We supply a large consumer electronics brand, which wants a ready-to-fly GPS camera quadcopter for hobby users who film outdoors.
The brand reopens our price every year, so we need a design that we can build cheaply from the first batch.

1. Volume is 50,000 a year. It sells in the middle of the market, and cost weighs heavily in every choice.
2. It belongs to the 280 mm class, measured diagonally between rotor axes. It stands no higher than 140 mm and weighs no more than 600 g ready to fly.
3. Each rotor gives 3.5 N of lift at full power.
4. One charge gives 0.36 h of flight at a mean draw of 70 W.
5. The battery is 7.6 V nominal and charges off the aircraft on the brand's 8.7 V charger. The user changes it by hand, and it fits one way only. It must pass the UN 38.3 transport tests.
6. The camera records 4K on a microSD card that is changed from outside. It tilts from level to straight down in 4 s or less, shows no rotor shake, and stays 15 mm clear of flat ground at every angle.
7. Control range is 500 m in the open.
8. It can be seen from below at dusk from 100 m.
9. It survives a flat drop of 0.25 m onto a hard floor.
10. It flies in dry weather from 0 to 40 °C, for 300 flights without work on the motors.
11. Propellers are changed without tools.
12. The maker is a plastics moulder with an electronics assembly line. A mould may have two moving side cores at most. Assembly is by hand, and nothing may be soldered inside the airframe.

---

**Weight, lift and energy**

I plan for 544 g. Hover then takes 0.544 × 9.81 / 4 = 1.33 N a rotor, and the required 3.5 N is 2.6 times that.

The flight needs 70 W × 0.36 h = 25.2 Wh. Two 3.8 V, 3,400 mAh pouch cells in series hold 7.6 × 3.4 = 25.8 Wh and weigh 142 g. Spending the rest of the 600 g on cells would add 40% energy for about 16% more hover power, so about a fifth more flight. It would also raise the price and the landing load. A flat pack drops the aircraft, so the flight board lands it with 10% of the charge left, judged by the pack's voltage. That is 2.6 Wh, or about 2 minutes at 70 W. The flight then needs 25.2 / 0.9 = 28 Wh, and more as the cells age, so the smaller pack falls short. Its case is full, so I must still work out larger cells with a larger case and bay, balanced against the camera and within the 56 g left.

**Rotors that fill the 280 mm class**

A 280 mm diagonal puts neighbouring axes 198 mm apart. The propellers sweep 182 mm, which leaves 16 mm between discs. A 150 mm propeller would need a fifth more induced power, and the pack has none to spare.

Small geared brushed motors would be cheaper, but 300 flights are 108 hours and their brushes last tens of hours. I choose direct-drive brushless motors with a 22 × 4 mm stator, wound for 1,620 rpm/V, which gives 5.9 mN m/A. I estimate hover at 0.015 N m and 6,100 rpm, or 2.5 A. Full lift scales to 0.015 × 3.5 / 1.33 = 0.039 N m at about 9,900 rpm, or 6.7 A. The motor is rated 0.025 N m, with 0.045 at peak, so full lift is for bursts.

Lift passes from propeller to nut, bell and shaft, then through a clip and shim to the lower of two 3 × 7 × 3 mm bearings. That bearing pushes on a shoulder in the motor base, which four M2 screws hold to the pod. Two flats on the bell drive the propeller, and a hand-turned nut clamps it. An O-ring squeezed by 23% resists loosening.

The nuts are handed, but that alone would let a user clamp a propeller on a rotor of the wrong direction, and the aircraft could flip at take-off. So the driver with the flats measures 7.5 × 6.2 mm on one pair of rotors and 8.6 × 5.2 mm on the other, and neither enters the other's hub. A driver 1.5 mm high would still leave the nut 3.6 mm of thread above a wrong propeller. This one is 5.2 mm high and the stud ends 5.1 mm above a seated hub, so the nut can't reach it.

**Two shells instead of bolted arms**

Separate arms would need smaller moulds and could be replaced singly, but they add four loaded joints and more hand work. Folding arms add hinges that the brief doesn't need. I split the whole airframe at one seam, so each PC-ABS shell carries its half of all four arms.

At the body, an arm sees 3.5 N × 93 mm = 325 N mm. If the lower half carried it alone, its section modulus of about 60 mm³ would give roughly 5 MPa, a tenth of PC-ABS's yield stress. Walls are 1.5 mm. The price of this choice is that one broken arm costs a shell.

The nose window, battery mouth and gills all run out to the seam, so they form without side cores. The lower shell needs two, for the card slot and the space under the battery latch.

**Keeping the camera off the ground and away from the shake**

The camera hangs under the nose with its tilt axis 39 mm above the floor. The hood's edge swings at 18 mm radius, which leaves 21 mm at the worst angle. Two skids carry this height. Each is one nylon (PA6) channel with two legs and a rail, held by two screws. One locating socket is slotted to take up moulding scatter.

Fixed rigidly, the camera would take the rotors' 102 Hz straight into each frame. A gimbal with more axes would add motors and cost. I use one servo and four hollow silicone dampers with 0.5 mm walls, and leave the rest to electronic stabilisation. In a silicone that lets the mount sag by only 0.2 mm, pitch and roll would ring at up to 71 Hz and pass 1 / ((102 / 71)² − 1) = 94% of the shake. I specify one half as stiff, with about 0.4 mm of sag: 71 / √2 = 50 Hz, which passes 1 / ((102 / 50)² − 1) = 32%. Two screws catch the mount after 1.3 mm of travel, sag included. With all 9 g of the head at the hood, 15.5 mm out, the servo needs 0.0014 N m; it is rated 0.02.

**A battery that slides in from the tail**

A roof hatch would cut through the place that the GPS antenna needs. The pack therefore slides in from behind, under an ABS deck that carries the flight and GPS boards. Its cells sit 25 mm behind the rotors' centre to balance the camera, 59 mm ahead of it. Two chamfered top edges stop it from entering upside down.

The latch is a tongue of the lower shell. Moving 2 mm over about 25 mm strains it by about 1%. The corner at its root raises that, so it must be tested over 300 changes. The pack's case is welded flame-retardant PC-ABS, with 2.4 mm for the cells to swell. Its guard opens at 50 A, against 4 × 7.6 = 30 A for the motors at peak.

The pack charges through its blade socket. A bare plug could enter that upside down and swap the poles, so the box must hold a charging lead whose plug sits in a moulded cup. Like the bay, the cup must take the pack one way up. The lead's other end must fit the brand's charger.

**Heat, wires and lamps**

Each arm holds its own speed controller, under a 40 × 2.2 mm air slot. Four 24 AWG wires feed it, two a pole, so each carries 3.8 A at peak. The video board sits in the nose under a finned aluminium heat sink. Air enters at chin and keel and leaves through the gills and arm slots.

The GPS board and compass sit at the tail, because the battery leads enter at the other end. The rear arms' power wires still pass close to the GPS board's front corners. Their effect on the compass must be measured at full lift, and the wires twisted or moved if it turns the heading. A lamp board shines down through a clear cap under each motor.

**Making 50,000 a year**

- Shells, deck, skids, caps, propellers and camera housings are injection moulded. Ribs lean about 0.6°, and edges where steel shuts on steel lean 3°.
- The 200,000 motor bases are die-cast, turned at their seats, then drilled and tapped. Bells are turned, and shafts are headed and ground.
- Dampers are pressed from silicone. The heat sink is sawn from an extruded profile.
- Stators, magnet rings, bearings, cells, lens, servo, antennas and connectors are bought.

**Assembly and service**

Motors are soldered to their controllers, and the battery plug to the flight board, on the bench. The motor pairs go into the lower shell from above, followed by belly board, camera mount (from below), video board and deck. All leads are plugged in before the roof closes. Skids, propellers and battery come last.

The lamp caps pull off to reach the motor screws. Replacing a motor also means opening the roof and changing its controller, because the two are soldered together.

**Check against the brief**

1. Cost: not costed; parts, moulds and hand work must be priced before release.
2. Size and mass: size met as drawn; 280 mm diagonal, 123 mm high to the cap nuts. Mass isn't shown yet: 544 g is planned, but the boards are drawn bare, so their parts must be added up. The larger pack and the skids' new feet must keep within 140 mm and 600 g.
3. Lift of 3.5 N: to be tested. At 9,900 rpm the motor's back EMF is 6.1 V, so a nearly empty pack may not reach it. The stator then needs a winding with more rpm/V, and wires to suit its current.
4. Flight time: not met as drawn; 70 W with the larger pack: to be tested. A new pack gives 25.8 × 0.9 / 70 = 0.33 h before the flight board lands the aircraft.
5. Battery: 7.6 V, 8.7 V when full, hand change and one-way fit met, but the latch's life is to be tested; charging not met until the lead and its cup are designed; UN 38.3 to be tested.
6. Camera: card access met; tilt met at 90° / 30°/s = 3 s; ground clearance met at 21 mm; 4K picture to be tested. Shake is to be tested and is a weak spot: I estimate bounce at 26 to 33 Hz, but pitch and roll at up to 50 Hz, which still lets about a third of the rotors' shake through. If the picture shows it, the dampers must become softer or sit closer together, with the catch reset for any added sag.
7. Control range: to be tested.
8. Visibility at dusk: to be tested.
9. Drop: not met as drawn. I estimate 38 to 58 MPa in the legs from 0.25 m, and the upper end could bend damp nylon. The skids need soft feet, worked out for damp nylon and the heavier pack; thicker walls would stiffen the legs and pass on more of the blow.
10. Heat, cold and motor life: to be tested. At 0 °C cells give less charge, which the larger pack must allow for. I expect the heat sink to run about 25 K above the air around it. The vents rule out rain.
11. Propellers: met, by hand. A rotor's driver keeps out propellers of the wrong direction.
12. Maker's limits: met; no mould has more than two side cores, and all soldering is on the bench.

The model that follows doesn't have the larger pack or the skids' soft feet yet, nor the charging lead with its cup, which must fit the larger pack. All three are needed before release.

design.py (build123d, millimetres) builds the pieces and their assembly, and ends with product, the parts list, where each made piece names the folder of its shop programs. Its other words: bodies: what moves as one, the first standing still; joins: how the copies of a body hold; joints: a tree, each at 0 in the pose drawn; after: joints that move first; stops: copies that meet at the end of a range; followers: pushed along until they touch; cables: drawn only; order: each copy with the way it comes from, and how far; show: about six seconds of the product at work; comes_out: pulls right out; limbs: a latch, tab or flap that bends as part of its piece; yearly: how many are made in a year; spec: the ratings, loads, sizes and flows of such a product; drives: what moves each axis; tools: tool points with their payload; balances: it walks, flies, swims or balances. Part 1 of 3:

FILE: design.py
"""Fixed-arm GPS camera quadcopter, 280 mm class. The nose points to -y."""
import math
from functools import cache

from build123d import *


# ---- Mouldings and screws
WALL = 1.5  # shells
THIN = 1.2  # deck, ribs and camera housings
DRAFT = 1.0
RIB_DRAFT = 0.6
SHUT_DRAFT = 3.0  # on the edges of windows and notches, where steel shuts on steel
LIP_INSET, LIP_HIGH = 0.8, 1.0  # step joint between the shells
BOSS_D, PILOT_D, CLEAR_D = 4.4, 1.6, 2.3  # for 2 mm tapping screws
WELL_D, WELL_BOSS_D = 4.4, 7.0  # sunk seats for their heads
SMALL_BOSS_D, SMALL_PILOT_D, SMALL_CLEAR_D = 4.0, 1.35, 1.9  # for 1.7 mm screws
TINY_BOSS_D, TINY_PILOT_D, TINY_CLEAR_D = 3.3, 1.1, 1.6  # for 1.4 mm screws
BOARD_T, THIN_BOARD_T = 1.0, 0.8

# ---- Fuselage
ROOF, SEAM, CHIN = 105, 89, 72
KEEL, KEEL_HALF, KEEL_FRONT, KEEL_RAKE = 60.6, 22, -42, 2  # battery tub behind the camera
BODY_X, BODY_Y = 29.5, 72.2
FACE_X, CORNER_Y = 20.3, 60.7
WAIST_X, WAIST_Y, WAIST_END = 27, 20, 23
NOTCH_X, NOTCH_Z = 21.7, 96
ROOF_EDGE = 0.5
STRIP_W, STRIP_FRONT, STRIP_T, STRIP_R = 30.4, -68.5, 0.25, 0.5
DIMPLE_D, DIMPLE_DEEP = 3, 0.9  # the roof's gate is spotted off in a dimple, so that the strip lies flat
PANEL_X, PANEL_LOW, PANEL_HIGH, PANEL_CUT = 19.45, 79.3, 97.5, (2.8, 2.4)
PANEL_T, PANEL_TAB = 1.7, (24, 2.4)  # tabs behind the nose wall
PANEL_RIB_X = 8
BODY_SCREWS = [(s * x, y) for s in (-1, 1) for x, y in ((15.5, -35.6), (24.7, 55))]

# ---- Arms and pods; u runs from the motor's axis toward the fuselage
MOTOR_XY = 99
ARM_ANGLE, ARM_LONG, ARM_W, ARM_DRAFT = 41.5, 103.4, 16.8, 2
ARM_TOP, ARM_BOTTOM, ARM_TOP_R, ARM_BOTTOM_R = 97.6, 79.2, 2.8, 3.2
ROOT_BLEND, POD_BLEND = 1.8, 1.2
VENT_U, VENT_LONG, VENT_W = 42.2, 40, 2.2
POD_R, POD_DRAFT, POD_TOP, POD_EDGE, POD_BOTTOM, POD_FOOT_R = 16.5, 5, 99, 83, 79, 12.8
GUARD_SLOT, GUARD_ANGLES = (4.4, 1.5), (70, 180, 290)
SEAT, TOWER_R, LAMP_ROOM_R = 93, 12, 10.9  # motor seat over the lamp room
POD_CORNER = 0.6  # inside corners of a pod
SILL, SILL_W, SILL_R = 88, 4.8, 8.8  # windows for the cap's hooks and the lamp lead
LAMP_RIBS = (20, 160, 200, 340)
ARM_SCREWS = (19.6, 73)
ESC_Z, ESC_W, ESC_END = 86, 13, 4.4
ESC_HOLE, ESC_SPIGOT, ESC_CLAMP_D = 4, 3.9, 5.4  # spigots locate the board and keep the screws off it
CAP_R, CAP_STEP, CAP_LOW_R, CAP_BOTTOM, CAP_FLUTES = 12.2, 77.8, 10.4, 76.3, 48
LAMP_Z, HOOK_W, HOOK_T, BARB = 81.5, 4, 1.15, 0.65  # the barbs have a ramp each way, so a cap pulls off for the motor screws
LAMP_FLAT, LAMP_KEY = 8.4, 0.9  # the bent hooks pass the board's flats, and a rib in its notch clocks it

# ---- Skids
TENON_XY, TENON_D, TENON_HIGH, SKID_BOSS_TOP = (35.5, 39.6), 4.4, 2, 92  # screwed from below
TENON_FLOAT = 0.4  # one tenon locates a skid; the other's socket and screw hole are slots, this much longer each way
HIP_X, HIP_Y, HIP_Z = (31.4, 42.8), (35.8, 43.4), 73.4
FOOT_X, KNEE_Y, KNEE_Z, FOOT_Y, RAIL_HIGH = (60, 68.4), (51.6, 58.8), 17.5, (51.2, 57.6), 6.2
SKID_EDGE = 1
SKID_WALL, SKID_WEB, GUSSET_Z = 1.7, 2.4, 57  # the inner flange runs straight down past screw and driver

# ---- Motor, size 2204; heights from its seat
BASE_D, BASE_T, BASE_NOTCH_D = 25, 3, 7
TUBE_D, TUBE_TOP, SPIGOT, TUBE_BORE, SHOULDER_D = 9, 12.3, 1, 5.6, 10.6
MOUNT_R = 8  # four M2 on a 16 mm circle
BEARING_ID, BEARING_RING_D, BEARING_OD, BEARING_W = 3, 4.3, 7, 3  # size 683
BEARING_SEAT_D = BEARING_OD - 0.01
BALL_D = 1.2
STATOR_D, STATOR_T, STATOR_Z, TEETH, END_TURNS = 22, 4, 6.3, 12, 1.7
MAGNETS, MAGNET_T, AIR_GAP, RING_D = 14, 0.7, 0.2, 25.2  # the magnets are as high as the stator
BELL_D, BELL_LOW, BELL_TOP, BELL_EDGE, BELL_WEB = 26.8, 4, 15.3, 1.4, 2
RING_Z, RING_HIGH = BELL_LOW, STATOR_T + 2 * (STATOR_Z - BELL_LOW)  # glued flush with the skirt, the flux ring centres them on it either way up
BELL_SLOTS, BELL_SLOT_W, BELL_SLOT_R = 10, 1.5, (7, 10.4)
DRIVER_A, DRIVER_B, DRIVER_HIGH = (7.5, 6.2), (8.6, 5.2), 5.2  # across the round and the two flats that drive the propeller; neither enters the other's hub, and a wrong propeller stands too high for the nut
STUD_D, STUD_PITCH, STUD_TOP, RELIEF_D, RELIEF_Z = 5, 0.8, 28.1, 3.9, (21, 22.6)  # M5; ends less far above the hub than the driver is high
SHAFT_LOW, SHAFT_TOP, SHAFT_FIT, SHAFT_DRILL = -3.8, 17.6, 0.015, 2.8  # pressed into the bell up to its collar
JOURNAL_PLAY = 0.01  # both bearings slip on
SHIM_T = 1  # picked in steps of 0.05 to leave 0.05 to 0.1 of end play; collar and shim bear on the inner rings alone
GROOVE_D, CLIP_D, CLIP_T = 2.3, 6, 0.6  # DIN 6799
HUB_D, HUB_HIGH, HUB_PARTING = 11.4, 7.7, 4.2
NUT_D, NUT_TOP_D, NUT_HIGH, NUT_RIBS = 11.4, 10.8, 7, 32
NUT_CROWN = 1.1
LOCK_RING, LOCK_SEAT = (6, 1.5), 1.15  # an O-ring in the hub, squeezed 23%, keeps the nut from turning back
INSERT_D, INSERT_HOLE, INSERT_LONG = 6, 5.8, 5  # knurled, set in hot
BLADE_ANGLE, CAMBER = 60, 0.035
BLADE_WEB, BLADE_EDGE, BLADE_RUNS = 1, 0.5, (0.5, 0.9)  # the web rounds off to the nose and tapers to the trailing edge over these runs
BLADE_STATIONS = (0, 0.01, 0.04, 0.1, 0.2, 0.35, 0.52, 0.68, 0.8, 0.89, 0.95, 1)  # shares of the chord
# Blade rows: radius, leading edge across and above the hub's foot, slope, chord, thickness.
BLADE = [(3, 3.4, 5.6, 0.36, 6, 2.6), (10, 4.3, 6.6, 0.345, 11.2, 2.3), (17, 5.1, 7.3, 0.33, 16.6, 2), (24, 5.4, 7.6, 0.31, 21.2, 1.8), (30, 5.2, 7.8, 0.295, 22.4, 1.7),
         (37, 4.5, 7.8, 0.28, 21.7, 1.6), (45, 3.3, 7.8, 0.267, 20.3, 1.5), (54, 1.6, 7.7, 0.25, 18.4, 1.4), (66, -0.7, 7.3, 0.22, 15.8, 1.3), (76, -2.7, 7, 0.19, 13.6, 1.2),
         (82, -4, 6.7, 0.17, 12.2, 1.2), (86, -5.4, 6.4, 0.16, 10.7, 1.15), (88.4, -7.6, 6, 0.15, 8.3, 1.1), (89.8, -10.6, 5.4, 0.145, 5, 1.05)]

# ---- Camera mount
DAMPER_X, DAMPER_Y = 19, (-65.6, -48.6)
DAMPER_D, DAMPER_EDGE = 8.8, 1.25
DAMPER_NECK_D, DAMPER_HEAD, DAMPER_BORE, DAMPER_WALL = 6.2, (8, 1.4), 5.2, 0.5
PLATE_T, EAR_R, TONGUE_X = 2, 5.9, 12.3
PLATE_SCREWS, PLATE_BOSS_LOW = [(x, y) for x in (-7.5, 7.5) for y in (-62.8, -46.8)], 66.2
CATCH_D, CATCH_GAP, CATCH_WASHER = 4, 1.3, (8, 0.5)  # the rear bosses pass clear through the yoke and catch it in a hard landing
LEAD_HOLE = (0, -48.3, 8, 9.4)  # x, y, width, length
YOKE_TOP, YOKE_T, YOKE_FRONT, BRIDGE_LOW, BRIDGE_HALF = 64.3, 3.3, -66.3, 53.7, 6
TILT_Y, TILT_Z = -59, 39
HOUSING_X, COVER_X, COVER_OUT, COVER_EDGE, COVER_FACE_TOP = 13.5, 19.7, 24.7, 2.2, 15
BARREL_R, NECK_HALF = 13, 7.4
NECK_SCREW_Y, NECK_SCREW_Z = 3.5, 17.8
NECK_NOTCH, LEAD_BORE, LEAD_SLIT = (6.4, 2.8), 4.6, 2.2  # open ways, so that the leads are laid in with their plugs on
COVER_SCREW_Y, COVER_SEAT = 8.4, 20.9
JOURNAL_D, JOURNAL_END, COLLAR_D = 7, 16, 9
STOP_R, STOP_D = 7.6, 2.4
SERVO, SERVO_BELOW, OUTPUT_D, OUTPUT_FLATS = (7, 12, 19), 6, 4, 3
OUTPUT_END, OUTPUT_FIT, EAR_Z, EAR_T = 12.5, 0.02, 15.3, 1  # the output is pressed in and screwed, the case screwed by its ear
HEAD_W, HEAD_H, HEAD_R, HEAD_SPLIT, HEAD_BACK = 25.2, 22, 4.5, -8, 10
HOOD_Y, HOOD_EDGE, HOOD_W, HOOD_H, HOOD_DEEP = -15.5, 2.5, 22.8, 18.4, 1.3
HOOD_RINGS = (7.4, 8.1, 8.8, 9.5, 10.2, 10.9, 11.6)
LENS_D, SENSOR_Y, SENSOR_SIZE = 13.2, -3, (20.6, 17)
HEAD_SCREWS, HOLDER_SCREWS = [(-7.8, 5.8), (7.8, -5.8)], [(-6.2, -6.2), (6.2, 6.2)]

# ---- Battery and its bay
PACK_W, PACK_HIGH, PACK_FRONT, PACK_BACK, PACK_Z, PACK_WALL = 38.6, 25.8, -31.6, 70.5, 67.6, 1.1  # the cells have room to swell by a tenth
PACK_NOSE, MOUTH_FLARE = (1.5, 4), 1  # lead-ins of the pack, across and along, and of its bay
PACK_RIB, PACK_RAMP_WALL = 1.05, 1.3  # ribs of board and socket, and the tray's nose, which rides up onto the rails
GUIDE_Y, GUIDE_PLAY, CRADLE_Y = (-26, -16, -10), 0.1, -27.5  # pads centre the pack, and a cradle its socket, before the blades meet
TONGUE, DIRECTOR = (0.52, 0.6), 0.3  # inset and height of the weld's tongue, and its energy director before welding
PACK_KEY, PACK_EDGE = 2.2, 0.4  # chamfered top edges let the pack in one way up only
CELL, CELL_Y = (35, 88, 10.6), 24.7
PACK_BOARD, PACK_BOARD_Y = (34.6, 21.4), -23.4
PLUG_W, PLUG_HIGH, BLADES, BLADE_PITCH = 18, 7.4, 6, 2.5
RAIL_X, RAILS, BULKHEAD_X = 12.6, ((-32, -9), (-1, 62)), 15.5  # the belly lead passes between the rails' lengths
LATCH_W, LATCH_ROOT, LATCH_TIP, LATCH_CATCH, LATCH_SLIT = 12, 46, 77, 2, 1
LATCH_TOP, LATCH_T, LATCH_STOP, LATCH_TURN = PACK_Z - 0.2, (2, 1.5), 0.7, 5.5  # thickness at root and tip; the stop rib's height
DECK_X, DECK_Z, DECK_LOW, DECK_BACK = 19.6, 93.7, 75, 66
DECK_SCREWS = [(x, y) for x in (-23.1, 23.1) for y in (-13, 13)]
DECK_REST_Y, DECK_TONGUES_X = 63, (12.4, 18.4)

# ---- Boards: size, middle, holes
BOARD_Z = 97.9
FLIGHT_SIZE, FLIGHT_Y, FLIGHT_HOLES = (39, 56), -3, [(x, y) for x in (-16, 16) for y in (-12, 12)]
FLIGHT_TONGUE = (12, -40.5)  # half width and end of the tongue for the main switch
FEED_PADS, POWER_SOCKET, POWER_PITCH, ARM_SOCKET_X = (4, -37), (16.3, 20.6), 1.7, 9.5
PHASE_PADS, ESC_PADS, ESC_PAD_Y, LAMP_SOCKET_X, CELL_PADS = -20.6, 20.6, 3.7, 1, (12, 7.2)
GPS_SIZE, GPS_Y, GPS_HOLES, PATCH, PATCH_Y = (38, 34), 50, [(-15.5, 0), (15.5, 0)], (18, 4), 6
BELLY_SIZE, BELLY_Y, BELLY_Z, BELLY_HOLES = (22, 32), 16, KEEL + 4.6, [(-8, -13), (8, 13)]
FLOW_Y, FLOW_D, BUTTON_Y, BUTTON_D, BUTTON_TRAVEL, SWITCH = 7, 5, 25, 6, 0.25, (5.2, 1.1)
BUTTON_PLAY, SWITCH_HIGH = 0.3, 1.6  # the button rests clear of the switch
BUTTON_SUNK, DISH = 0.35, (13, 0.55)  # its face lies under the keel's, in a dish for the finger
VIDEO_Z, VIDEO_X, VIDEO_FRONT, VIDEO_BACK, VIDEO_NOTCH = 75.5, 27.4, -66, -40.5, -50
CARD_Y, CARD_SLOT, CARD_SCOOP = -52.6, (12, 1.8), (8, 4.4)  # microSD in a push-push socket, with room for a nail
CARD_SOCKET, CARD_SOCKET_XY, CARD_WAY = (16, 13.8, 1.7), (18.75, CARD_Y + 0.4), (11.2, 1.1)  # the card seats 0.8 under the shell's face
CHIP_XY, CHIP, SPACER = (0, -58.6), (10, 1.2), (4, 2.5)
SINK_Y, SINK_LONG, SINK_HIGH, SINK_HOLE, FIN_T, FINS = -55, 22, 17.5, 2.4, 1, (-15, -10.3, -4.7, 0, 4.7, 10.3, 15)
VIDEO_PADS, CAMERA_SOCKET, SERVO_SOCKET, SENSOR_SOCKET_X = (17.4, -42.2), (-13.2, -56.4), (-18.8, -62.9), -3.2
VIDEO_COAX, RADIO_COAX = ((-24, -43.4), (-18.6, -43.4)), (9.6, 18.3)
VIDEO_FOIL, VIDEO_FOIL_Y, RADIO_FOIL, RADIO_FOIL_Y = (7, 16, 0.3), -29.6, (7, 24, 0.3), 37  # antennas on the keel's slopes, facing the ground

# ---- Cooling: air comes in at chin and keel, and leaves by the gills and the arms' slots
KEEL_VENTS, KEEL_VENT = (-28, -24, -20, -16), (16, 1.6)
CHIN_VENTS, CHIN_VENT = (-65.4, -62.2, -59, -55.8), (8, 1.8)
INTAKES, INTAKE_W, INTAKE_TOP = (-9, -5.4, -1.8, 1.8, 5.4, 9), 2, 69.5
GILLS, GILL_W, GILL_TOP = (-58.8, -55.6, -52.4), 1.1, 100

NOSE_FLOOR, KEEL_FLOOR = CHIN + WALL, KEEL + WALL
PACK_MID = PACK_Z + PACK_HIGH / 2
YOKE_LOW = YOKE_TOP - YOKE_T
CLIP_TOP = -SPIGOT - SHIM_T
SINK_Z = VIDEO_Z + BOARD_T + SPACER[1]
KEEL_CHINE = (2 * BODY_X - KEEL_HALF, 2 * CHIN - KEEL + 1)
CATCHES, CATCH_LOW = PLATE_SCREWS[1::2], YOKE_LOW - CATCH_GAP
DAMPERS = [(x, y) for y in DAMPER_Y for x in (-DAMPER_X, DAMPER_X)]
TENONS = [(sx * TENON_XY[0], sy * TENON_XY[1]) for sx in (-1, 1) for sy in (-1, 1)]
CORNERS = {"front left": (-1, -1), "front right": (1, -1), "rear right": (1, 1), "rear left": (-1, 1)}
ARM_TURNS = (ARM_ANGLE, 180 - ARM_ANGLE, 180 + ARM_ANGLE, -ARM_ANGLE)
ARMS = [Location((sx * MOTOR_XY, sy * MOTOR_XY, 0), (0, 0, turn)) for (sx, sy), turn in zip(CORNERS.values(), ARM_TURNS)]
MOUNT_HOLES = [(MOUNT_R * math.cos(math.radians(a)), MOUNT_R * math.sin(math.radians(a))) for a in range(45, 360, 90)]
UP = (Align.CENTER, Align.CENTER, Align.MIN)
DOWN = (Align.CENTER, Align.CENTER, Align.MAX)


# ---- Features that many pieces share

def lean(high, draft=DRAFT):
    return abs(high) * math.tan(math.radians(draft))


def post(x, y, root, tip, d, draft=RIB_DRAFT):
    """A drafted boss or core pin along z, d across at its tip."""
    wide = d / 2 + lean(tip - root, draft)
    with BuildPart() as boss:
        with Locations((x, y, min(root, tip))):
            Cone(*((wide, d / 2) if root < tip else (d / 2, wide)), abs(tip - root), align=UP)
    return boss.part


def tenon_post(x, y, root, tip, d):
    """A post at a skid's tenon; at the one that floats it is drawn out along y."""
    if x * y < 0:
        return post(x, y, root, tip, d)
    with BuildPart() as boss:
        with BuildSketch(Plane.XY.offset(root)):
            with Locations((x, y)):
                SlotCenterToCenter(2 * TENON_FLOAT, d + 2 * lean(tip - root, RIB_DRAFT), rotation=90)
        extrude(amount=tip - root, taper=RIB_DRAFT)
    return boss.part


def rib(x, y, root, tip, long_x, long_y, draft=RIB_DRAFT):
    """A drafted rib along z, with these sizes at its tip."""
    more = 2 * lean(tip - root, draft)
    with BuildPart() as web:
        for z, grow in ((root, more), (tip, 0)):
            with BuildSketch(Plane.XY.offset(z)):
                with Locations((x, y)):
                    Rectangle(long_x + grow, long_y + grow)
        loft(ruled=True)
    return web.part


def block(x0, x1, y0, y1, z0, z1):
    with BuildPart() as box:
        with Locations(((x0 + x1) / 2, (y0 + y1) / 2, (z0 + z1) / 2)):
            Box(abs(x1 - x0), abs(y1 - y0), abs(z1 - z0))
    return box.part


def figure(points, inset=0):
    """A polygon, drawn in by inset; a third number rounds its corner."""
    flat = [p[:2] for p in points]
    if sum(a[0] * b[1] - a[1] * b[0] for a, b in zip(flat, flat[1:] + flat[:1])) < 0:
        flat.reverse()
    with BuildSketch() as sketch:
        Polygon(*flat, align=None)
        if inset:
            offset(amount=-inset, kind=Kind.INTERSECTION, mode=Mode.REPLACE)
        for x, y, r in (p for p in points if len(p) > 2 and p[2] > inset):
            fillet(sketch.vertices().sort_by_distance((x, y, 0))[0], r - inset)
    return sketch.sketch


def both_sides(points):
    """A right half outline, closed by its mirror image."""
    return points + [(-p[0], *p[1:]) for p in reversed(points)]


def turned(points):
    """A profile of (radius, z) revolved about z."""
    with BuildPart() as round_part:
        with BuildSketch(Plane.XZ):
            add(figure(points))
        revolve(axis=Axis.Z)
    return round_part.part


def rounded(room, open_z, wall):
    """The hollow of a moulding, open at open_z, with its corners rounded by half the wall."""
    def corner(edge):
        middle = edge @ 0.5
        one, *_, two = [face.normal_at(middle) for face in hollow.faces() if edge in face.edges()]
        return one.get_angle(two) > 10 and not hollow.part.is_inside(middle + (one - two).normalized() * 0.05)

    with BuildPart() as hollow:
        add(room)
        fillet([edge for edge in hollow.edges() if abs(edge.center().Z - open_z) > 0.01 and corner(edge)], wall / 2)
    return hollow.part


def on_arms(*features):
    return [arm * feature for arm in ARMS for feature in features]


# ---- The skin of the airframe; side is 1 above the seam and -1 below it

def body_plan(inset=0, waist=True):
    quarter = [(FACE_X, BODY_Y), (BODY_X, CORNER_Y)] + [(BODY_X, WAIST_END), (WAIST_X, WAIST_Y)] * waist
    return figure(both_sides([(x, -y) for x, y in quarter] + quarter[::-1]), inset)


def seam_plan(inset):
    with BuildSketch() as plan:
        add(body_plan(inset))
        with Locations(*ARMS):
            Circle(POD_R - inset)
            Rectangle(ARM_LONG, ARM_W - 2 * inset, align=(Align.MIN, Align.CENTER))
    return plan.sketch


def roof_notch(inset):
    """The waist above the seam, and its facet that slopes up to the roof."""
    spread = (WAIST_END - WAIST_Y) / (BODY_X - WAIST_X)
    slope = (WAIST_X - NOTCH_X) / (ROOF - NOTCH_Z)
    near, far, low, high = NOTCH_X - 4, BODY_X + 4, SEAM - 3, ROOF + 3
    corners = [(x, s * (WAIST_Y + spread * (x - WAIST_X))) for x, s in ((near, -1), (far, -1), (far, 1), (near, 1))]
    with BuildPart() as notch:
        loft([Plane.XY.offset(z) * figure(corners, -inset - lean(z - SEAM)) for z in (SEAM, high)], ruled=True)
        with BuildSketch(Plane.XZ):
            add(figure([(NOTCH_X - 3 * slope, high), (WAIST_X - lean(NOTCH_Z - SEAM), NOTCH_Z), (WAIST_X + lean(3), low), (far + 1, low), (far + 1, high)], -inset))
        extrude(amount=BODY_Y, both=True, mode=Mode.INTERSECT)
        mirror(about=Plane.YZ)
    return notch.part


def fuselage(side, inset):
    end = ROOF - inset if side > 0 else KEEL + inset
    with BuildPart() as body:
        loft([Plane.XY.offset(z) * body_plan(inset + lean(z - SEAM), side < 0) for z in (SEAM, end)], ruled=True)
        if side > 0:
            if not inset:
                chamfer(body.edges().group_by(Axis.Z)[-1], ROOF_EDGE)
            add(roof_notch(inset), mode=Mode.SUBTRACT)
        else:
            with BuildSketch(Plane.XZ):
                add(figure(both_sides([(KEEL_HALF, KEEL), KEEL_CHINE, (2 * BODY_X, ROOF)]), inset))
            extrude(amount=2 * BODY_Y, both=True, mode=Mode.INTERSECT)
            with BuildSketch(Plane.YZ):
                add(figure([(-2 * BODY_Y, CHIN), (KEEL_FRONT, CHIN), (KEEL_FRONT + KEEL_RAKE, KEEL), (KEEL_FRONT + KEEL_RAKE, 0), (-2 * BODY_Y, 0)], -inset))
            extrude(amount=2 * BODY_X, both=True, mode=Mode.SUBTRACT)
    return body.part


def half_arm(side, inset):
    """Half an arm with its pod, in the arm's own frame."""
    end, corner = (ARM_TOP - inset, ARM_TOP_R - inset) if side > 0 else (ARM_BOTTOM + inset, ARM_BOTTOM_R - inset)
    half, r = ARM_W / 2 - inset, POD_R - inset
    if side > 0:
        pod = [(0, SEAM), (r, SEAM), (r - lean(POD_TOP - SEAM, POD_DRAFT), POD_TOP, 0 if inset else 0.6), (0, POD_TOP)]
    else:
        pod = [(0, POD_BOTTOM + inset), (POD_FOOT_R - inset / 2, POD_BOTTOM + inset), (r - lean(SEAM - POD_EDGE, ARM_DRAFT), POD_EDGE + inset / 3, inset), (r, SEAM), (0, SEAM)]
        if inset == WALL:  # a moat with a round floor runs about the motor's tower
            pod = [(TOWER_R + 0.1, POD_BOTTOM + WALL, POD_CORNER), *pod[2:4], (TOWER_R, SEAM)]
    with BuildPart() as arm:
        with BuildSketch(Plane.YZ):
            add(figure(both_sides([(half, SEAM), (half - lean(end - SEAM, ARM_DRAFT), end, corner)])))
        extrude(amount=ARM_LONG)
        add(turned(pod))
        if not inset:
            low = POD_EDGE + 1 if side < 0 else SEAM + 0.1
            crotch = [e for e in arm.edges() if e.geom_type != GeomType.LINE and all(POD_R - 4 < v.X < POD_R and abs(v.Y) < half + 0.01 for v in e.vertices())]
            fillet([e for e in crotch if low < (e @ 0.5).Z < max(SEAM - 0.1, end + 0.01)], POD_BLEND)
    return arm.part


@cache
def skin(side, inset=0):
    with BuildPart() as whole:
        add(rounded(fuselage(side, inset), SEAM, WALL) if inset == WALL else fuselage(side, inset))
        add(on_arms(half_arm(side, inset)))
        if not inset:
            flank = [e for e in whole.edges() if all(abs(abs(v.X) - BODY_X) < 0.4 and WAIST_END + 1 < abs(v.Y) < CORNER_Y - 1 for v in e.vertices())]
            fillet([e for e in flank if abs(e.center().Z - SEAM) > 0.1], ROOT_BLEND)
    return whole.part


def panel_outline(inset=0):
    (cut_x, cut_z), low_x, high_x = PANEL_CUT, PANEL_X - lean(SEAM - PANEL_LOW - PANEL_CUT[1], SHUT_DRAFT), PANEL_X - lean(PANEL_HIGH - PANEL_CUT[1] - SEAM, SHUT_DRAFT)
    return figure(both_sides([(low_x - cut_x, PANEL_LOW), (low_x, PANEL_LOW + cut_z), (PANEL_X, SEAM), (high_x, PANEL_HIGH - cut_z), (high_x - cut_x, PANEL_HIGH)]), inset)


@cache
def seam_openings():
    """Nose window, battery mouth, gills and the slots for propeller guards; each is open to the seam."""
    with BuildPart() as nose:
        extrude(Plane.XZ.offset(BODY_Y - 2.4) * panel_outline(-0.1), amount=5)
    with BuildPart() as tail:
        shoulder = DECK_Z - PACK_KEY - 0.2
        mouth = [(DECK_X - lean(SEAM - PACK_Z, RIB_DRAFT) + 0.1, PACK_Z - 0.1), (DECK_X + 0.1, SEAM), (DECK_X + 0.1 - lean(shoulder - SEAM, SHUT_DRAFT), shoulder), (DECK_X - PACK_KEY - 0.2, DECK_Z)]
        extrude(Plane.XZ.offset(-BODY_Y - 2) * figure(both_sides(mouth)), amount=6)
        loft([Plane.XZ.offset(-BODY_Y + y) * figure(both_sides(mouth), y - MOUTH_FLARE) for y in (MOUTH_FLARE + 0.2, -1)], ruled=True)
    gills = [rib(s * BODY_X, y, SEAM, GILL_TOP, 5, GILL_W, SHUT_DRAFT) for s in (-1, 1) for y in GILLS]
    slot = block(POD_R - 2.5, POD_R + 2, -GUARD_SLOT[0] / 2, GUARD_SLOT[0] / 2, SEAM, SEAM + GUARD_SLOT[1])
    return [nose.part, tail.part, *gills, *on_arms(*[Rot(0, 0, a) * slot for a in GUARD_ANGLES])]


def arm_vents():
    with BuildPart() as vent:
        with BuildSketch(Plane.XY.offset(ARM_TOP - WALL - 0.5)):
            with Locations((VENT_U, 0)):
                SlotOverall(VENT_LONG, VENT_W)
        extrude(amount=WALL + 1)
    return on_arms(vent.part)


def roof_dimple():
    return turned([(0, ROOF - DIMPLE_DEEP), (DIMPLE_D / 2, ROOF), (0, ROOF)])


def panel_ribs(root, tip):
    return [rib(x, -BODY_Y + PANEL_T + THIN + 1.55, root, tip, 1, 2.4) for x in (-PANEL_RIB_X, PANEL_RIB_X)]


@cache
def make_upper_shell():
    arm_root, arm_tip = ARM_TOP - WALL, ESC_Z + BOARD_T
    with BuildPart() as shell:
        add(skin(1))
        add(skin(1, WALL), mode=Mode.SUBTRACT)
        extrude(Plane.XY.offset(SEAM) * seam_plan(LIP_INSET - 0.1), amount=LIP_HIGH + 0.15, mode=Mode.SUBTRACT)
        add(seam_openings() + arm_vents(), mode=Mode.SUBTRACT)
        # The gate's dimple, and the swell under it that keeps the wall even
        add(turned([(0, ROOF - WALL - DIMPLE_DEEP), (DIMPLE_D, ROOF - WALL), (0, ROOF - WALL)]))
        add(roof_dimple(), mode=Mode.SUBTRACT)
        # Screw bosses and the ribs behind the nose panel
        add(on_arms(*[post(u, 0, arm_root + 0.3, arm_tip, ESC_CLAMP_D) for u in ARM_SCREWS]))
        add([post(x, y, ROOF - WALL + 0.3, SEAM, BOSS_D - 0.2) for x, y in BODY_SCREWS])
        add(panel_ribs(ROOF - WALL + 0.3, PANEL_HIGH))
        add(on_arms(*[post(u, 0, arm_tip, arm_root, PILOT_D - 0.15) for u in ARM_SCREWS]), mode=Mode.SUBTRACT)
        add([post(x, y, SEAM, ROOF - WALL, PILOT_D - 0.25) for x, y in BODY_SCREWS], mode=Mode.SUBTRACT)
    return shell.part


@cache
def lamp_room():
    """The room under a motor seat, with four ribs that hold the lamp board down."""
    with BuildPart() as room:
        add(post(0, 0, POD_BOTTOM - 1, SEAT - WALL, 2 * LAMP_ROOM_R - 0.45, DRAFT))
        fillet(room.edges().filter_by(GeomType.CIRCLE).sort_by(Axis.Z)[-1], POD_CORNER)
        add([Rot(0, 0, a) * rib(LAMP_ROOM_R, 0, SEAT, LAMP_Z + THIN_BOARD_T + 0.05, 2.6, 0.9) for a in LAMP_RIBS], mode=Mode.SUBTRACT)
        add(rib(-LAMP_ROOM_R, 0, SEAT, LAMP_Z + 0.1, 2.4, LAMP_KEY), mode=Mode.SUBTRACT)
    return room.part


@cache
def belly_openings():
    """All that is cored into the lower shell from below."""
    x, y, wide, long = LEAD_HOLE
    wells = on_arms(lamp_room(), *[post(u, 0, ARM_BOTTOM - 1, ESC_Z - WALL, WELL_D) for u in ARM_SCREWS])
    wells += [post(x, y, KEEL - 1, SEAM - WALL, WELL_D) for x, y in BODY_SCREWS]
    wells += [tenon_post(x, y, ARM_BOTTOM - 1, ARM_BOTTOM + TENON_HIGH + 0.1, TENON_D + 0.1) for x, y in TENONS]
    holes = [post(px, py, CHIN - 1, NOSE_FLOOR + 0.1, DAMPER_HEAD[0] + 0.3) for px, py in DAMPERS]
    holes += [rib(x, y, CHIN - 1, NOSE_FLOOR + 0.1, wide, long)]
    holes += [post(0, py, KEEL - 1, KEEL_FLOOR + 0.1, d + 0.3) for py, d in ((FLOW_Y, FLOW_D), (BUTTON_Y, BUTTON_D))]
    holes += [rib(0, py, KEEL - 1, KEEL_FLOOR + 0.1, *KEEL_VENT) for py in KEEL_VENTS]
    holes += [rib(0, py, CHIN - 1, NOSE_FLOOR + 0.1, *CHIN_VENT) for py in CHIN_VENTS]
    holes += [rib(px, KEEL_FRONT + 2.5, KEEL - 1, INTAKE_TOP, INTAKE_W, 6) for px in INTAKES]
    holes += [Pos(0, BUTTON_Y, KEEL) * turned([(0, -1), (DISH[0] / 2, -1), (DISH[0] / 2, 0), (BUTTON_D / 2 + 1, DISH[1]), (0, DISH[1])])]
    return wells + holes


@cache
def bay_openings():
    """All that is cored through the lower shell from above."""
    window = rib((SILL_R + TOWER_R + 0.6) / 2, 0, SEAT + 1, SILL, TOWER_R + 0.6 - SILL_R, SILL_W, SHUT_DRAFT)
    holes = on_arms(*[Rot(0, 0, a) * window for a in (0, 90, 270)], post(0, 0, SEAT + 1, SEAT - WALL - 0.1, TUBE_D + 0.1),
                    *[post(x, y, SEAT + 1, SEAT - WALL - 0.1, CLEAR_D) for x, y in MOUNT_HOLES],
                    *[post(u, 0, ESC_Z + 2, ESC_Z - WALL - 0.1, CLEAR_D - 0.15) for u in ARM_SCREWS])
    holes += [post(x, y, SEAM + 1, SEAM - WALL - 0.1, CLEAR_D) for x, y in BODY_SCREWS]
    holes += [post(x, y, SKID_BOSS_TOP + 1, ARM_BOTTOM + TENON_HIGH, PILOT_D - 0.08, 0.5) for x, y in TENONS]
    holes += [post(x, y, VIDEO_Z + 1, CHIN - 0.1, CLEAR_D) for x, y in PLATE_SCREWS]
    return holes + [rib(0, BODY_Y, PACK_Z + 3, KEEL_FLOOR, LATCH_W + 2 * LATCH_SLIT, 6)]


def card_slot(end=BODY_X + 0.5):
    z = VIDEO_Z + BOARD_T
    with BuildPart() as slot:
        with BuildSketch(Plane.YZ.offset(VIDEO_X + 0.1)):
            with Locations((CARD_Y, z + CARD_SLOT[1] / 2)):
                Rectangle(*CARD_SLOT)
            with Locations((CARD_Y, z + 0.2)):
                SlotOverall(*CARD_SCOOP)
        extrude(amount=end - VIDEO_X - 0.1)
    return slot.part


def latch():
    """A tongue close under the battery, so that a pull on the pack doesn't lever it open; it has a lead-in, a thumb tab and a stop rib."""
    top, face, back, floor = PACK_Z + LATCH_CATCH, PACK_BACK + 0.2, LATCH_ROOT - WALL, KEEL_FLOOR - 0.2
    with BuildPart() as tongue:
        with BuildSketch(Plane.YZ):
            add(figure([(back - lean(LATCH_TOP - floor), floor), (LATCH_ROOT, floor), (LATCH_ROOT, LATCH_TOP - LATCH_T[0], 0.6), (LATCH_TIP, LATCH_TOP - LATCH_T[1]),
                        (LATCH_TIP - 0.05, LATCH_TOP), (face + 4, LATCH_TOP), (face + 0.6, top), (face, top), (face - lean(top - LATCH_TOP, RIB_DRAFT), LATCH_TOP), (back, LATCH_TOP, 1)]))
        extrude(amount=LATCH_W, both=True)
        add(rib(0, face, KEEL, top, LATCH_W - 0.1, 2 * BODY_Y), mode=Mode.INTERSECT)
        add([rib(s * (LATCH_W / 2 - 1.5), back - 3, floor, LATCH_TOP - 1, 0.9, 7) for s in (-1, 1)])
        add(block(-0.5, 0.5, back + 0.5, BODY_Y - 0.6, floor, KEEL_FLOOR + LATCH_STOP))
    return tongue.part


@cache
def make_lower_shell():
    with BuildPart() as room:
        add(skin(-1, WALL))
        # Bosses, rails and ribs stand in the room
        add(on_arms(*[post(u, 0, ARM_BOTTOM, ESC_Z, WELL_BOSS_D) for u in ARM_SCREWS], post(0, 0, POD_BOTTOM, SEAT, 2 * TOWER_R)), mode=Mode.SUBTRACT)
        add(on_arms(*[turned([(0, 0), (ESC_SPIGOT / 2, 0), (ESC_SPIGOT / 2, 0.6), (ESC_SPIGOT / 2 - 0.25, BOARD_T - 0.1), (0, BOARD_T - 0.1)]).moved(Pos(u, 0, ESC_Z)) for u in ARM_SCREWS]), mode=Mode.SUBTRACT)
        add([post(x, y, KEEL, SEAM, WELL_BOSS_D) for x, y in BODY_SCREWS], mode=Mode.SUBTRACT)
        add([rib(x + math.copysign(3.5, x), y, KEEL, SEAM, 3, 4.4) if y > 0 else rib(x, y - 3.8, KEEL, NOSE_FLOOR, 4.4, 3) for x, y in BODY_SCREWS], mode=Mode.SUBTRACT)
        add([tenon_post(x, y, ARM_BOTTOM, ARM_BOTTOM + TENON_HIGH + WALL, WELL_BOSS_D) for x, y in TENONS], mode=Mode.SUBTRACT)
        add([post(x, y, CHIN, VIDEO_Z, BOSS_D + 0.4) for x, y in PLATE_SCREWS] + panel_ribs(CHIN, PANEL_LOW), mode=Mode.SUBTRACT)
        add([post(x, y, KEEL, DECK_LOW, BOSS_D - 0.2) for x, y in DECK_SCREWS], mode=Mode.SUBTRACT)
        add([rib(x + math.copysign(2.4, x), y, KEEL, DECK_LOW, 1.8, 1) for x, y in DECK_SCREWS], mode=Mode.SUBTRACT)
        add([rib(s * (DECK_X + 4.2), DECK_REST_Y, KEEL, DECK_LOW, 8, 1) for s in (-1, 1)], mode=Mode.SUBTRACT)
        add([rib(s * RAIL_X, (front + back) / 2, KEEL, PACK_Z - 0.05, 1, back - front) for s in (-1, 1) for front, back in RAILS], mode=Mode.SUBTRACT)
        add([post(x, BELLY_Y + y, KEEL, BELLY_Z, TINY_BOSS_D) for x, y in BELLY_HOLES], mode=Mode.SUBTRACT)
        add(rib(0, PACK_FRONT - 0.85, KEEL, PACK_MID + PLUG_HIGH / 2, 2 * BULKHEAD_X, THIN), mode=Mode.SUBTRACT)
    with BuildPart() as shell:
        add(skin(-1))
        extrude(Plane.XY.offset(SEAM) * (seam_plan(LIP_INSET) - seam_plan(WALL)), amount=LIP_HIGH)
        add(room.part, mode=Mode.SUBTRACT)
        add(on_arms(post(0, 0, SEAM, SEAT, 2 * TOWER_R)))
        add([post(x, y, ARM_BOTTOM + TENON_HIGH, SKID_BOSS_TOP, BOSS_D) for x, y in TENONS])
        add(seam_openings(), mode=Mode.SUBTRACT)
        add(belly_openings(), mode=Mode.SUBTRACT)
        add(bay_openings(), mode=Mode.SUBTRACT)
        add(latch())
        add([card_slot(), rib(0, PACK_FRONT - 0.85, SEAM, PACK_MID - PLUG_HIGH / 2, PLUG_W - 2.8, 2.4)], mode=Mode.SUBTRACT)
        add([post(x, y, DECK_LOW, KEEL + 4, PILOT_D - 0.15) for x, y in DECK_SCREWS], mode=Mode.SUBTRACT)
        add([post(x, BELLY_Y + y, BELLY_Z, KEEL + 0.9, TINY_PILOT_D - 0.05) for x, y in BELLY_HOLES], mode=Mode.SUBTRACT)
    return shell.part


# ---- Trim, skids and deck

def make_top_strip():
    with BuildPart() as strip:
        with BuildSketch():
            RectangleRounded(STRIP_W, BODY_Y - 0.8 - STRIP_FRONT, STRIP_R, align=(Align.CENTER, Align.MIN))
        extrude(amount=STRIP_T)
    return strip.part


def make_nose_panel():
    """Lies on its back, with z pointing out of the nose."""
    with BuildPart() as panel:
        extrude(panel_outline(), amount=-PANEL_T)
        chamfer(panel.edges().group_by(Axis.Z)[-1], 0.3)
        for edge, way in ((PANEL_LOW, -1), (PANEL_HIGH, 1)):
            add(block(-PANEL_TAB[0] / 2, PANEL_TAB[0] / 2, edge - way * 1.6, edge + way * PANEL_TAB[1], -PANEL_T, -PANEL_T - THIN))
    return panel.part


def skid_rim(shift, past):
    """The inner edge of a skid, seen from the nose, from past its foot to past its top."""
    return [(FOOT_X[0] + shift, -past), (FOOT_X[0] + shift, KNEE_Z - 1, 6), (HIP_X[0] + shift, HIP_Z - 2), (HIP_X[0] + shift, max(ARM_BOTTOM + 1, past))]


def skid_front(inner, outer):
    """A skid seen from the nose; inner and outer shift its two edges along x."""
    return figure([(FOOT_X[1] + outer, -1), (FOOT_X[1] + outer, KNEE_Z + 1, 14), (HIP_X[1] + outer, HIP_Z, 8), (HIP_X[1] + outer, ARM_BOTTOM + 1)] + skid_rim(inner, 1)[::-1])


def skid_side(inset):
    """A skid seen from the side: two legs and the rail between their feet."""
    outside = [(FOOT_Y[1], -lean(FOOT_X[0] - HIP_X[0], RIB_DRAFT), 2.8), (KNEE_Y[1], KNEE_Z, 6), (HIP_Y[1], HIP_Z, 6), (HIP_Y[1], ARM_BOTTOM + 3)]
    inside = [(HIP_Y[0], ARM_BOTTOM + 3), (HIP_Y[0], GUSSET_Z, 6), (KNEE_Y[0], KNEE_Z, 6), (FOOT_Y[0], RAIL_HIGH)]
    return figure(both_sides(outside + inside), inset)


def skid_form(inset, inner, outer):
    with BuildPart() as form:
        loft([Plane.YZ.offset(x) * skid_side(inset + lean(x - HIP_X[0], RIB_DRAFT)) for x in (HIP_X[0] - 3, FOOT_X[1] + 1)], ruled=True)
        extrude(Plane.XZ * skid_front(inner, outer), amount=BODY_Y, both=True, mode=Mode.INTERSECT)
        add(block(0, MOTOR_XY, -BODY_Y, BODY_Y, -1, ARM_BOTTOM - inset), mode=Mode.INTERSECT)
    return form.part


@cache
def skid_channel():
    return skid_form(SKID_WALL, -2, -SKID_WEB)


@cache
def make_skid():
    with BuildPart() as skid:
        add(skid_form(0, 0, 0))
        outward = [edge for face in skid.faces() if face.normal_at().X > 0.7 for edge in face.edges()]
        fillet([edge for edge in outward if outward.count(edge) == 1 and edge.center().Z < ARM_BOTTOM - 0.01], SKID_EDGE)
        add(skid_channel(), mode=Mode.SUBTRACT)
        for x, y in TENONS[2:]:
            add(post(x, y, ARM_BOTTOM, ARM_BOTTOM + TENON_HIGH, TENON_D))
            add(tenon_post(x, y, ARM_BOTTOM + TENON_HIGH, ARM_BOTTOM - SKID_WALL, CLEAR_D - 0.1), mode=Mode.SUBTRACT)
    return skid.part


def deck_posts():
    return [(x, FLIGHT_Y + y) for x, y in FLIGHT_HOLES] + [(x, GPS_Y + y) for x, y in GPS_HOLES]


def pack_guide(side):
    """A pad on a guide wall, with a ramp toward the tail."""
    (front, knee, back), wall = GUIDE_Y, DECK_X + THIN / 2
    with BuildPart() as pad:
        for z in (DECK_LOW, DECK_Z + 0.2):
            face = PACK_W / 2 + GUIDE_PLAY + (PACK_MID - z) * lean(1, RIB_DRAFT)
            with BuildSketch(Plane.XY.offset(z)):
                add(figure([(side * x, y) for x, y in ((wall, front - 1), (face, front), (face, knee), (wall, back))]))
        loft(ruled=True)
    return pad.part


def deck_ends():
    """All that lies beyond the leaning ends of the guide walls; between them the roof runs on as a tongue."""
    ends = zip(DECK_TONGUES_X, (PACK_FRONT + 0.6 - DECK_X, DECK_BACK + DECK_X))
    return [rib(s * (x + DECK_X), y, DECK_Z + THIN + 1, DECK_LOW - 1, 2 * DECK_X, 2 * DECK_X, SHUT_DRAFT) for x, y in ends for s in (-1, 1)]


@cache
def make_deck():
    """Roof and guide walls of the battery bay; it carries the flight and GPS boards."""
    top, spread = DECK_Z + THIN, lean(DECK_Z - DECK_LOW, RIB_DRAFT)
    with BuildPart() as deck:
        with BuildSketch(Plane.XZ.offset(-PACK_FRONT + 1.5)):
            add(figure(both_sides([(DECK_X + spread, DECK_LOW), (DECK_X + spread + THIN, DECK_LOW), (DECK_X + THIN, top, 1.6)])))
        extrude(amount=PACK_FRONT - 1.5 - DECK_BACK)
        with BuildSketch(Plane.XZ.offset(-PACK_FRONT + 2)):
            add(figure(both_sides([(DECK_X + spread, DECK_LOW), (DECK_X, DECK_Z, 0.4)])))
        extrude(amount=PACK_FRONT - 3 - DECK_BACK, mode=Mode.SUBTRACT)
        add([pack_guide(s) for s in (-1, 1)])
        add(deck_ends(), mode=Mode.SUBTRACT)
        add(rib(0, PACK_FRONT - 0.85, DECK_Z + 0.2, PACK_MID + PLUG_HIGH / 2 + 0.05, PLUG_W - 3.4, 1))
        for x, y in DECK_SCREWS:
            add(block(math.copysign(DECK_X + 0.8, x), x + math.copysign(2, x), y - 3, y + 3, DECK_LOW, DECK_LOW + WALL))
            add(post(x, y, DECK_LOW - 1, DECK_LOW + WALL + 1, CLEAR_D - 0.1), mode=Mode.SUBTRACT)
        for x, y in deck_posts():
            add(post(x, y, top - 0.2, BOARD_Z, SMALL_BOSS_D))
            add(post(x, y, BOARD_Z, DECK_Z - 0.1, SMALL_PILOT_D - 0.05), mode=Mode.SUBTRACT)
    return deck.part


@cache
def make_lamp_cap():
    face, ring = LAMP_ROOM_R - 0.35, LAMP_ROOM_R - 0.2
    with BuildPart() as cap:
        add(turned([(0, CAP_BOTTOM), (CAP_LOW_R - 0.2, CAP_BOTTOM, 0.7), (CAP_LOW_R + 0.2, CAP_STEP), (CAP_R - 0.2, CAP_STEP, 0.5), (CAP_R, POD_BOTTOM), (ring, POD_BOTTOM),
                    (ring - 0.1, LAMP_Z), (ring - 1.1, LAMP_Z), (ring - 1.5, CAP_BOTTOM + THIN, 0.5), (0, CAP_BOTTOM + THIN)]))
        with BuildSketch(Plane.XY.offset(CAP_STEP)):
            with PolarLocations(CAP_R + 0.1, CAP_FLUTES, 180 / CAP_FLUTES):
                Circle(0.42)
        extrude(amount=POD_BOTTOM - CAP_STEP, mode=Mode.SUBTRACT)
        add(block(-HOOK_W / 2 - 1.2, HOOK_W / 2 + 1.2, -CAP_R, CAP_R, POD_BOTTOM, LAMP_Z + 1), mode=Mode.SUBTRACT)
        with BuildPart() as hooks:
            with BuildSketch(Plane.YZ):
                add(figure([(face - HOOK_T - 0.15, POD_BOTTOM - 0.3), (face, POD_BOTTOM - 0.3), (face, SILL + 0.05), (face + BARB, SILL + 0.05 + BARB),
                            (face + BARB, SILL + 1), (face - 0.2, SILL + 2.8), (face - 0.7, SILL + 2.8), (face - HOOK_T + 0.05, SILL + 1.8)]))
            extrude(amount=HOOK_W, both=True)
            add(rib(0, 0, POD_BOTTOM - 1, SILL + 3.2, HOOK_W - 0.3, 3 * CAP_R), mode=Mode.INTERSECT)
            mirror(about=Plane.XZ)
    return cap.part


# ---- Motor and propeller

def base_notches():
    return [Rot(0, 0, a) * post(SILL_R + BASE_NOTCH_D / 2, 0, BASE_T + 1, -1, BASE_NOTCH_D, 3) for a in range(0, 360, 90)]


@cache
def make_motor_base():
    seat, tube = BEARING_SEAT_D / 2, TUBE_D / 2
    with BuildPart() as base:
        add(turned([(seat + 0.2, -SPIGOT), (tube - 0.2, -SPIGOT), (tube, 0.2 - SPIGOT), (tube, 0), (BASE_D / 2, 0), (BASE_D / 2, BASE_T), (SHOULDER_D / 2, BASE_T),
                    (SHOULDER_D / 2, STATOR_Z), (tube, STATOR_Z), (tube, TUBE_TOP - 0.2), (tube - 0.2, TUBE_TOP), (seat + 0.2, TUBE_TOP), (seat, TUBE_TOP - 0.2),
                    (seat, TUBE_TOP - BEARING_W), (TUBE_BORE / 2, TUBE_TOP - BEARING_W), (TUBE_BORE / 2, BEARING_W - SPIGOT), (seat, BEARING_W - SPIGOT), (seat, 0.2 - SPIGOT)]))
        add(base_notches(), mode=Mode.SUBTRACT)
        with Locations(*MOUNT_HOLES):
            Cylinder(1, BASE_T, align=UP, mode=Mode.SUBTRACT)
    return base.part

@cache
def make_bell(driver):
    rim, under, stud, neck = BELL_D / 2, BELL_TOP - BELL_WEB, STUD_D / 2, RELIEF_D / 2
    (across, flats), step = driver, BELL_TOP + DRIVER_HIGH
    with BuildPart() as bell:
        add(turned([(RING_D / 2, BELL_LOW), (rim, BELL_LOW), (rim, BELL_TOP - BELL_EDGE), (rim - BELL_EDGE, BELL_TOP), (across / 2, BELL_TOP), (across / 2, step),
                    (stud, step), (stud, RELIEF_Z[0]), (neck, RELIEF_Z[0]), (neck, RELIEF_Z[1]), (stud, RELIEF_Z[1]), (stud, STUD_TOP - 0.5), (stud - 0.5, STUD_TOP), (0, STUD_TOP),
                    (0, SHAFT_TOP + 1.4), (SHAFT_DRILL / 2, SHAFT_TOP + 0.9), (SHAFT_DRILL / 2, SHAFT_TOP + 0.3), (BEARING_ID / 2, SHAFT_TOP + 0.3),
                    (BEARING_ID / 2, under + 0.2), (BEARING_ID / 2 + 0.2, under), (RING_D / 2, under)]))
        for s in (-1, 1):
            add(block(-across, across, s * flats / 2, s * across, BELL_TOP, step), mode=Mode.SUBTRACT)
        with BuildSketch(Plane.XY.offset(under)):
            with PolarLocations(sum(BELL_SLOT_R) / 2, BELL_SLOTS):
                SlotCenterToCenter(BELL_SLOT_R[1] - BELL_SLOT_R[0], BELL_SLOT_W)
        extrude(amount=BELL_WEB, mode=Mode.SUBTRACT)
    return bell.part


def make_motor_shaft():
    r, fit, groove = (BEARING_ID - JOURNAL_PLAY) / 2, BEARING_ID / 2 + SHAFT_FIT, CLIP_TOP - CLIP_T - 0.05
    collar, under = BEARING_RING_D / 2, BELL_TOP - BELL_WEB
    return turned([(0, SHAFT_LOW), (r - 0.2, SHAFT_LOW), (r, SHAFT_LOW + 0.2), (r, groove), (GROOVE_D / 2, groove), (GROOVE_D / 2, CLIP_TOP), (r, CLIP_TOP), (r, TUBE_TOP),
                   (collar, TUBE_TOP), (collar, under), (fit, under), (fit, SHAFT_TOP - 0.3), (r - 0.2, SHAFT_TOP), (0, SHAFT_TOP)])


def ring(inside, outside, high):
    with BuildPart() as sleeve:
        Cylinder(outside / 2, high, align=UP)
        Cylinder(inside / 2, high, align=UP, mode=Mode.SUBTRACT)
    return sleeve.part


def make_bearing():
    """Inner and outer ring; the balls run in the inner ring's track and keep the two together."""
    pitch_r = (BEARING_ID + BEARING_OD) / 4
    with BuildPart() as inner:
        add(ring(BEARING_ID, BEARING_RING_D, BEARING_W))
        with Locations((0, 0, BEARING_W / 2)):
            Torus(pitch_r, BALL_D / 2 + 0.01, mode=Mode.SUBTRACT)
    with BuildPart() as outer:
        add(ring(BEARING_RING_D + 0.1, BEARING_OD, BEARING_W))
        with Locations((0, 0, BEARING_W / 2)):
            Torus(pitch_r, BALL_D / 2)
    return inner.part, outer.part


def make_insert():
    return turned([(STUD_D / 2, 0), (STUD_D / 2, -INSERT_LONG), (INSERT_D / 2, -INSERT_LONG), (INSERT_D / 2, 0)])


def make_clip():
    with BuildPart() as clip:
        add(ring(GROOVE_D, CLIP_D, CLIP_T))
        add(block(0, CLIP_D, -0.97, 0.97, 0, CLIP_T), mode=Mode.SUBTRACT)
    return clip.part


def make_stator_core():
    with BuildPart() as core:
        with BuildSketch():
            Circle(STATOR_D / 2)
            Circle(STATOR_D / 2 - 0.7, mode=Mode.SUBTRACT)
            with PolarLocations(STATOR_D / 2, TEETH, 180 / TEETH):
                Rectangle(3, 1.3, mode=Mode.SUBTRACT)
            with PolarLocations(8, TEETH):
                Rectangle(5, 1.4)
            Circle(5.9)
            Circle(TUBE_D / 2 + 0.02, mode=Mode.SUBTRACT)
        extrude(amount=STATOR_T)
    return core.part


def make_stator_winding():
    with BuildPart() as coil:
        with BuildSketch(Plane.YZ.offset(6.3)):
            with Locations((0, STATOR_T / 2)):
                RectangleRounded(3.1, STATOR_T + 2 * END_TURNS, 1.4)
                Rectangle(1.4, STATOR_T, mode=Mode.SUBTRACT)
        extrude(amount=3.7)
    with BuildPart() as winding:
        with PolarLocations(0, TEETH):
            add(coil.part)
        with Locations((0, 0, -END_TURNS + 0.3)):
            add(ring(12, 13.4, 0.8))
    return winding.part


def make_magnet_ring():
    bore = STATOR_D + 2 * AIR_GAP
    with BuildPart() as magnets:
        with Locations((0, 0, STATOR_Z - RING_Z)):
            add(ring(bore, RING_D - 0.04, STATOR_T))
        with PolarLocations(bore / 2, MAGNETS):
            Box(2 * MAGNET_T, 1, RING_HIGH, align=UP, mode=Mode.SUBTRACT)
        add(ring(bore + 2 * MAGNET_T, RING_D - 0.04, RING_HIGH))
    return magnets.part


def make_lock_ring():
    bore, cord = LOCK_RING
    with BuildPart() as lock:
        Torus((bore + cord) / 2, cord / 2)
    return lock.part


def blade_point(row, k, lift=0):
    """A point at the share k of a row's chord: lift is 1 on the blade's back, -1 on its face, 0 on the camber line. The nose is round."""
    radius, lead, high, slope, chord, thick = row
    within = min(max(k, 0), 1)
    nose, tail = (math.exp(-share * chord / run) for share, run in zip((within, 1 - within), BLADE_RUNS))
    depth = (BLADE_WEB - (BLADE_WEB - BLADE_EDGE) * tail) * math.sqrt(1 - nose) + (thick - BLADE_WEB) * 2.6 * math.sqrt(within) * (1 - within)
    return lead - chord * k, high - slope * chord * k + CAMBER * chord * 4 * within * (1 - within) + lift * depth / 2


@cache
def make_propeller_a(driver=DRIVER_A):
    """Turns anticlockwise, seen from above."""
    stations = [(k, -1) for k in BLADE_STATIONS[:0:-1]] + [(k, 1) for k in BLADE_STATIONS]
    with BuildPart() as blade:
        for row in BLADE:
            points = [blade_point(row, k, lift) for k, lift in stations]
            with BuildSketch(Plane.YZ.offset(row[0])):
                with BuildLine():
                    add(Edge.make_spline([Vector(p) for p in points], parameters=list(range(len(points)))))
                    Line(points[-1], points[0])
                make_face()
        loft()
    with BuildPart() as propeller:
        add(turned([(0, 0), (HUB_D / 2 - 0.08, 0), (HUB_D / 2, HUB_PARTING), (HUB_D / 2 - 0.05, HUB_HIGH), (0, HUB_HIGH)]))
        add([blade.part, Rot(0, 0, 180) * blade.part])
        add([post(0, 0, HUB_HIGH + 1, DRIVER_HIGH, STUD_D + 0.05), post(0, 0, 2 * HUB_HIGH, HUB_HIGH, NUT_D + 0.8)], mode=Mode.SUBTRACT)
        add(post(0, 0, HUB_HIGH + 1, HUB_HIGH - LOCK_SEAT, LOCK_RING[0] + 2 * LOCK_RING[1]), mode=Mode.SUBTRACT)
        across, flats = driver
        add(post(0, 0, -1, DRIVER_HIGH + 0.2, across + 0.2) & rib(0, 0, -1, DRIVER_HIGH + 0.2, 2 * HUB_D, flats + 0.1), mode=Mode.SUBTRACT)
    return propeller.part


def make_propeller_b():
    with BuildPart() as propeller:
        add(mirror(make_propeller_a(DRIVER_B), about=Plane.XZ, mode=Mode.PRIVATE))
    return propeller.part


@cache
def make_cap_nut():
    slant = math.degrees(math.atan((NUT_D - NUT_TOP_D) / 2 / NUT_HIGH))
    with BuildPart() as flute:
        with Locations(Location((NUT_D / 2 + 0.12, 0, 0), (0, -slant, 0))):
            Box(0.6, 0.6, 3 * NUT_HIGH, rotation=(0, 0, 45))
    with BuildPart() as nut:
        add(turned([(INSERT_HOLE / 2 + 0.04, 0), (NUT_D / 2, 0), (NUT_TOP_D / 2, NUT_HIGH, 0.5), (0, NUT_HIGH), (0, NUT_HIGH - NUT_CROWN), (STUD_D / 2 + 0.15, NUT_HIGH - NUT_CROWN),
                    (STUD_D / 2 + 0.2, INSERT_LONG), (INSERT_HOLE / 2, INSERT_LONG)]))
        with PolarLocations(0, NUT_RIBS):
            add(flute.part, mode=Mode.SUBTRACT)
    return nut.part


# ---- Camera mount

def eared_plate(front, back, half):
    """A plate with a round ear at each damper."""
    with BuildSketch() as plate:
        with Locations((0, (front + back) / 2)):
            Rectangle(2 * half, back - front)
        for x, y in DAMPERS:
            with Locations((x, y)):
                Circle(EAR_R)
            way, side = math.copysign(1, y - sum(DAMPER_Y) / 2), math.copysign(1, x)
            add(figure([(x - side * 3.3, y + way * 4.4), (x - side * 10.5, y - way * 0.6), (x - side * 4, y - way * 6), (x, y)]))
    return plate.sketch


def make_damper_plate():
    x, y, wide, long = LEAD_HOLE
    low = CHIN - PLATE_T
    with BuildPart() as plate:
        with BuildSketch(Plane.XY.offset(low)):
            add(eared_plate(DAMPER_Y[0] - 1, KEEL_FRONT - 1.5, DAMPER_X - 1))
            with Locations((0, -BODY_Y + 0.3)):
                Rectangle(2 * TONGUE_X, 10, align=(Align.CENTER, Align.MIN))
            with Locations(*DAMPERS):
                Circle(DAMPER_NECK_D / 2, mode=Mode.SUBTRACT)
            with Locations((x, y + 1)):
                RectangleRounded(wide, long + 2, 1, mode=Mode.SUBTRACT)
            with Locations(*[(0, py) for py in CHIN_VENTS]):
                SlotOverall(*CHIN_VENT, mode=Mode.SUBTRACT)
        extrude(amount=PLATE_T)
        for px, py in PLATE_SCREWS:
            tip, d = (CATCH_LOW, CATCH_D) if (px, py) in CATCHES else (PLATE_BOSS_LOW, BOSS_D)
            add(post(px, py, low, tip, d))
            add(post(px, py, CHIN, tip, PILOT_D - 0.1, 0.5), mode=Mode.SUBTRACT)
    return plate.part


def damper_hollow(grow=0):
    half, bore, belly = (CHIN - PLATE_T - YOKE_TOP) / 2, DAMPER_BORE / 2 + grow, DAMPER_D / 2 - DAMPER_WALL + grow
    upper = [(0, half + 2 * PLATE_T), (bore, half + 2 * PLATE_T), (bore, half - DAMPER_WALL + grow), (belly, half - DAMPER_WALL + grow, DAMPER_EDGE - DAMPER_WALL)]
    return turned(upper + [(r, -z, *more) for r, z, *more in reversed(upper)])


def make_damper():
    """Origin midway between the two plates."""
    half, (head_d, head_t), neck = (CHIN - PLATE_T - YOKE_TOP) / 2, DAMPER_HEAD, DAMPER_NECK_D / 2
    end = half + PLATE_T + head_t
    upper = [(DAMPER_D / 2, half, DAMPER_EDGE), (neck, half), (neck, half + PLATE_T), (head_d / 2, half + PLATE_T), (head_d / 2, half + PLATE_T + 0.6), (neck - 0.1, end), (0, end)]
    with BuildPart() as damper:
        add(turned(upper + [(r, -z, *more) for r, z, *more in reversed(upper)]))
        add(damper_hollow(), mode=Mode.SUBTRACT)
    return damper.part


def yoke_tub():
    """The hollow of the bridge, with a lug for each housing screw."""
    with BuildPart() as tub:
        add(rib(0, TILT_Y, YOKE_TOP + 1, BRIDGE_LOW + THIN, 2 * (HOUSING_X - THIN - 0.2), 2 * (BRIDGE_HALF - THIN - 0.1)))
        add([rib(sx * (HOUSING_X - 1.6), TILT_Y + sy * (NECK_SCREW_Y + 0.2), BRIDGE_LOW, TILT_Z + NECK_SCREW_Z + 1.8, 6.6, 3.6) for sx in (-1, 1) for sy in (-1, 1)], mode=Mode.SUBTRACT)
        add(rib(0, (TILT_Y + DAMPER_Y[1]) / 2 - 0.3, YOKE_TOP + 1, YOKE_LOW + 1.4, 2 * (HOUSING_X - THIN - 1.4), DAMPER_Y[1] - TILT_Y - 0.6))
    return tub.part
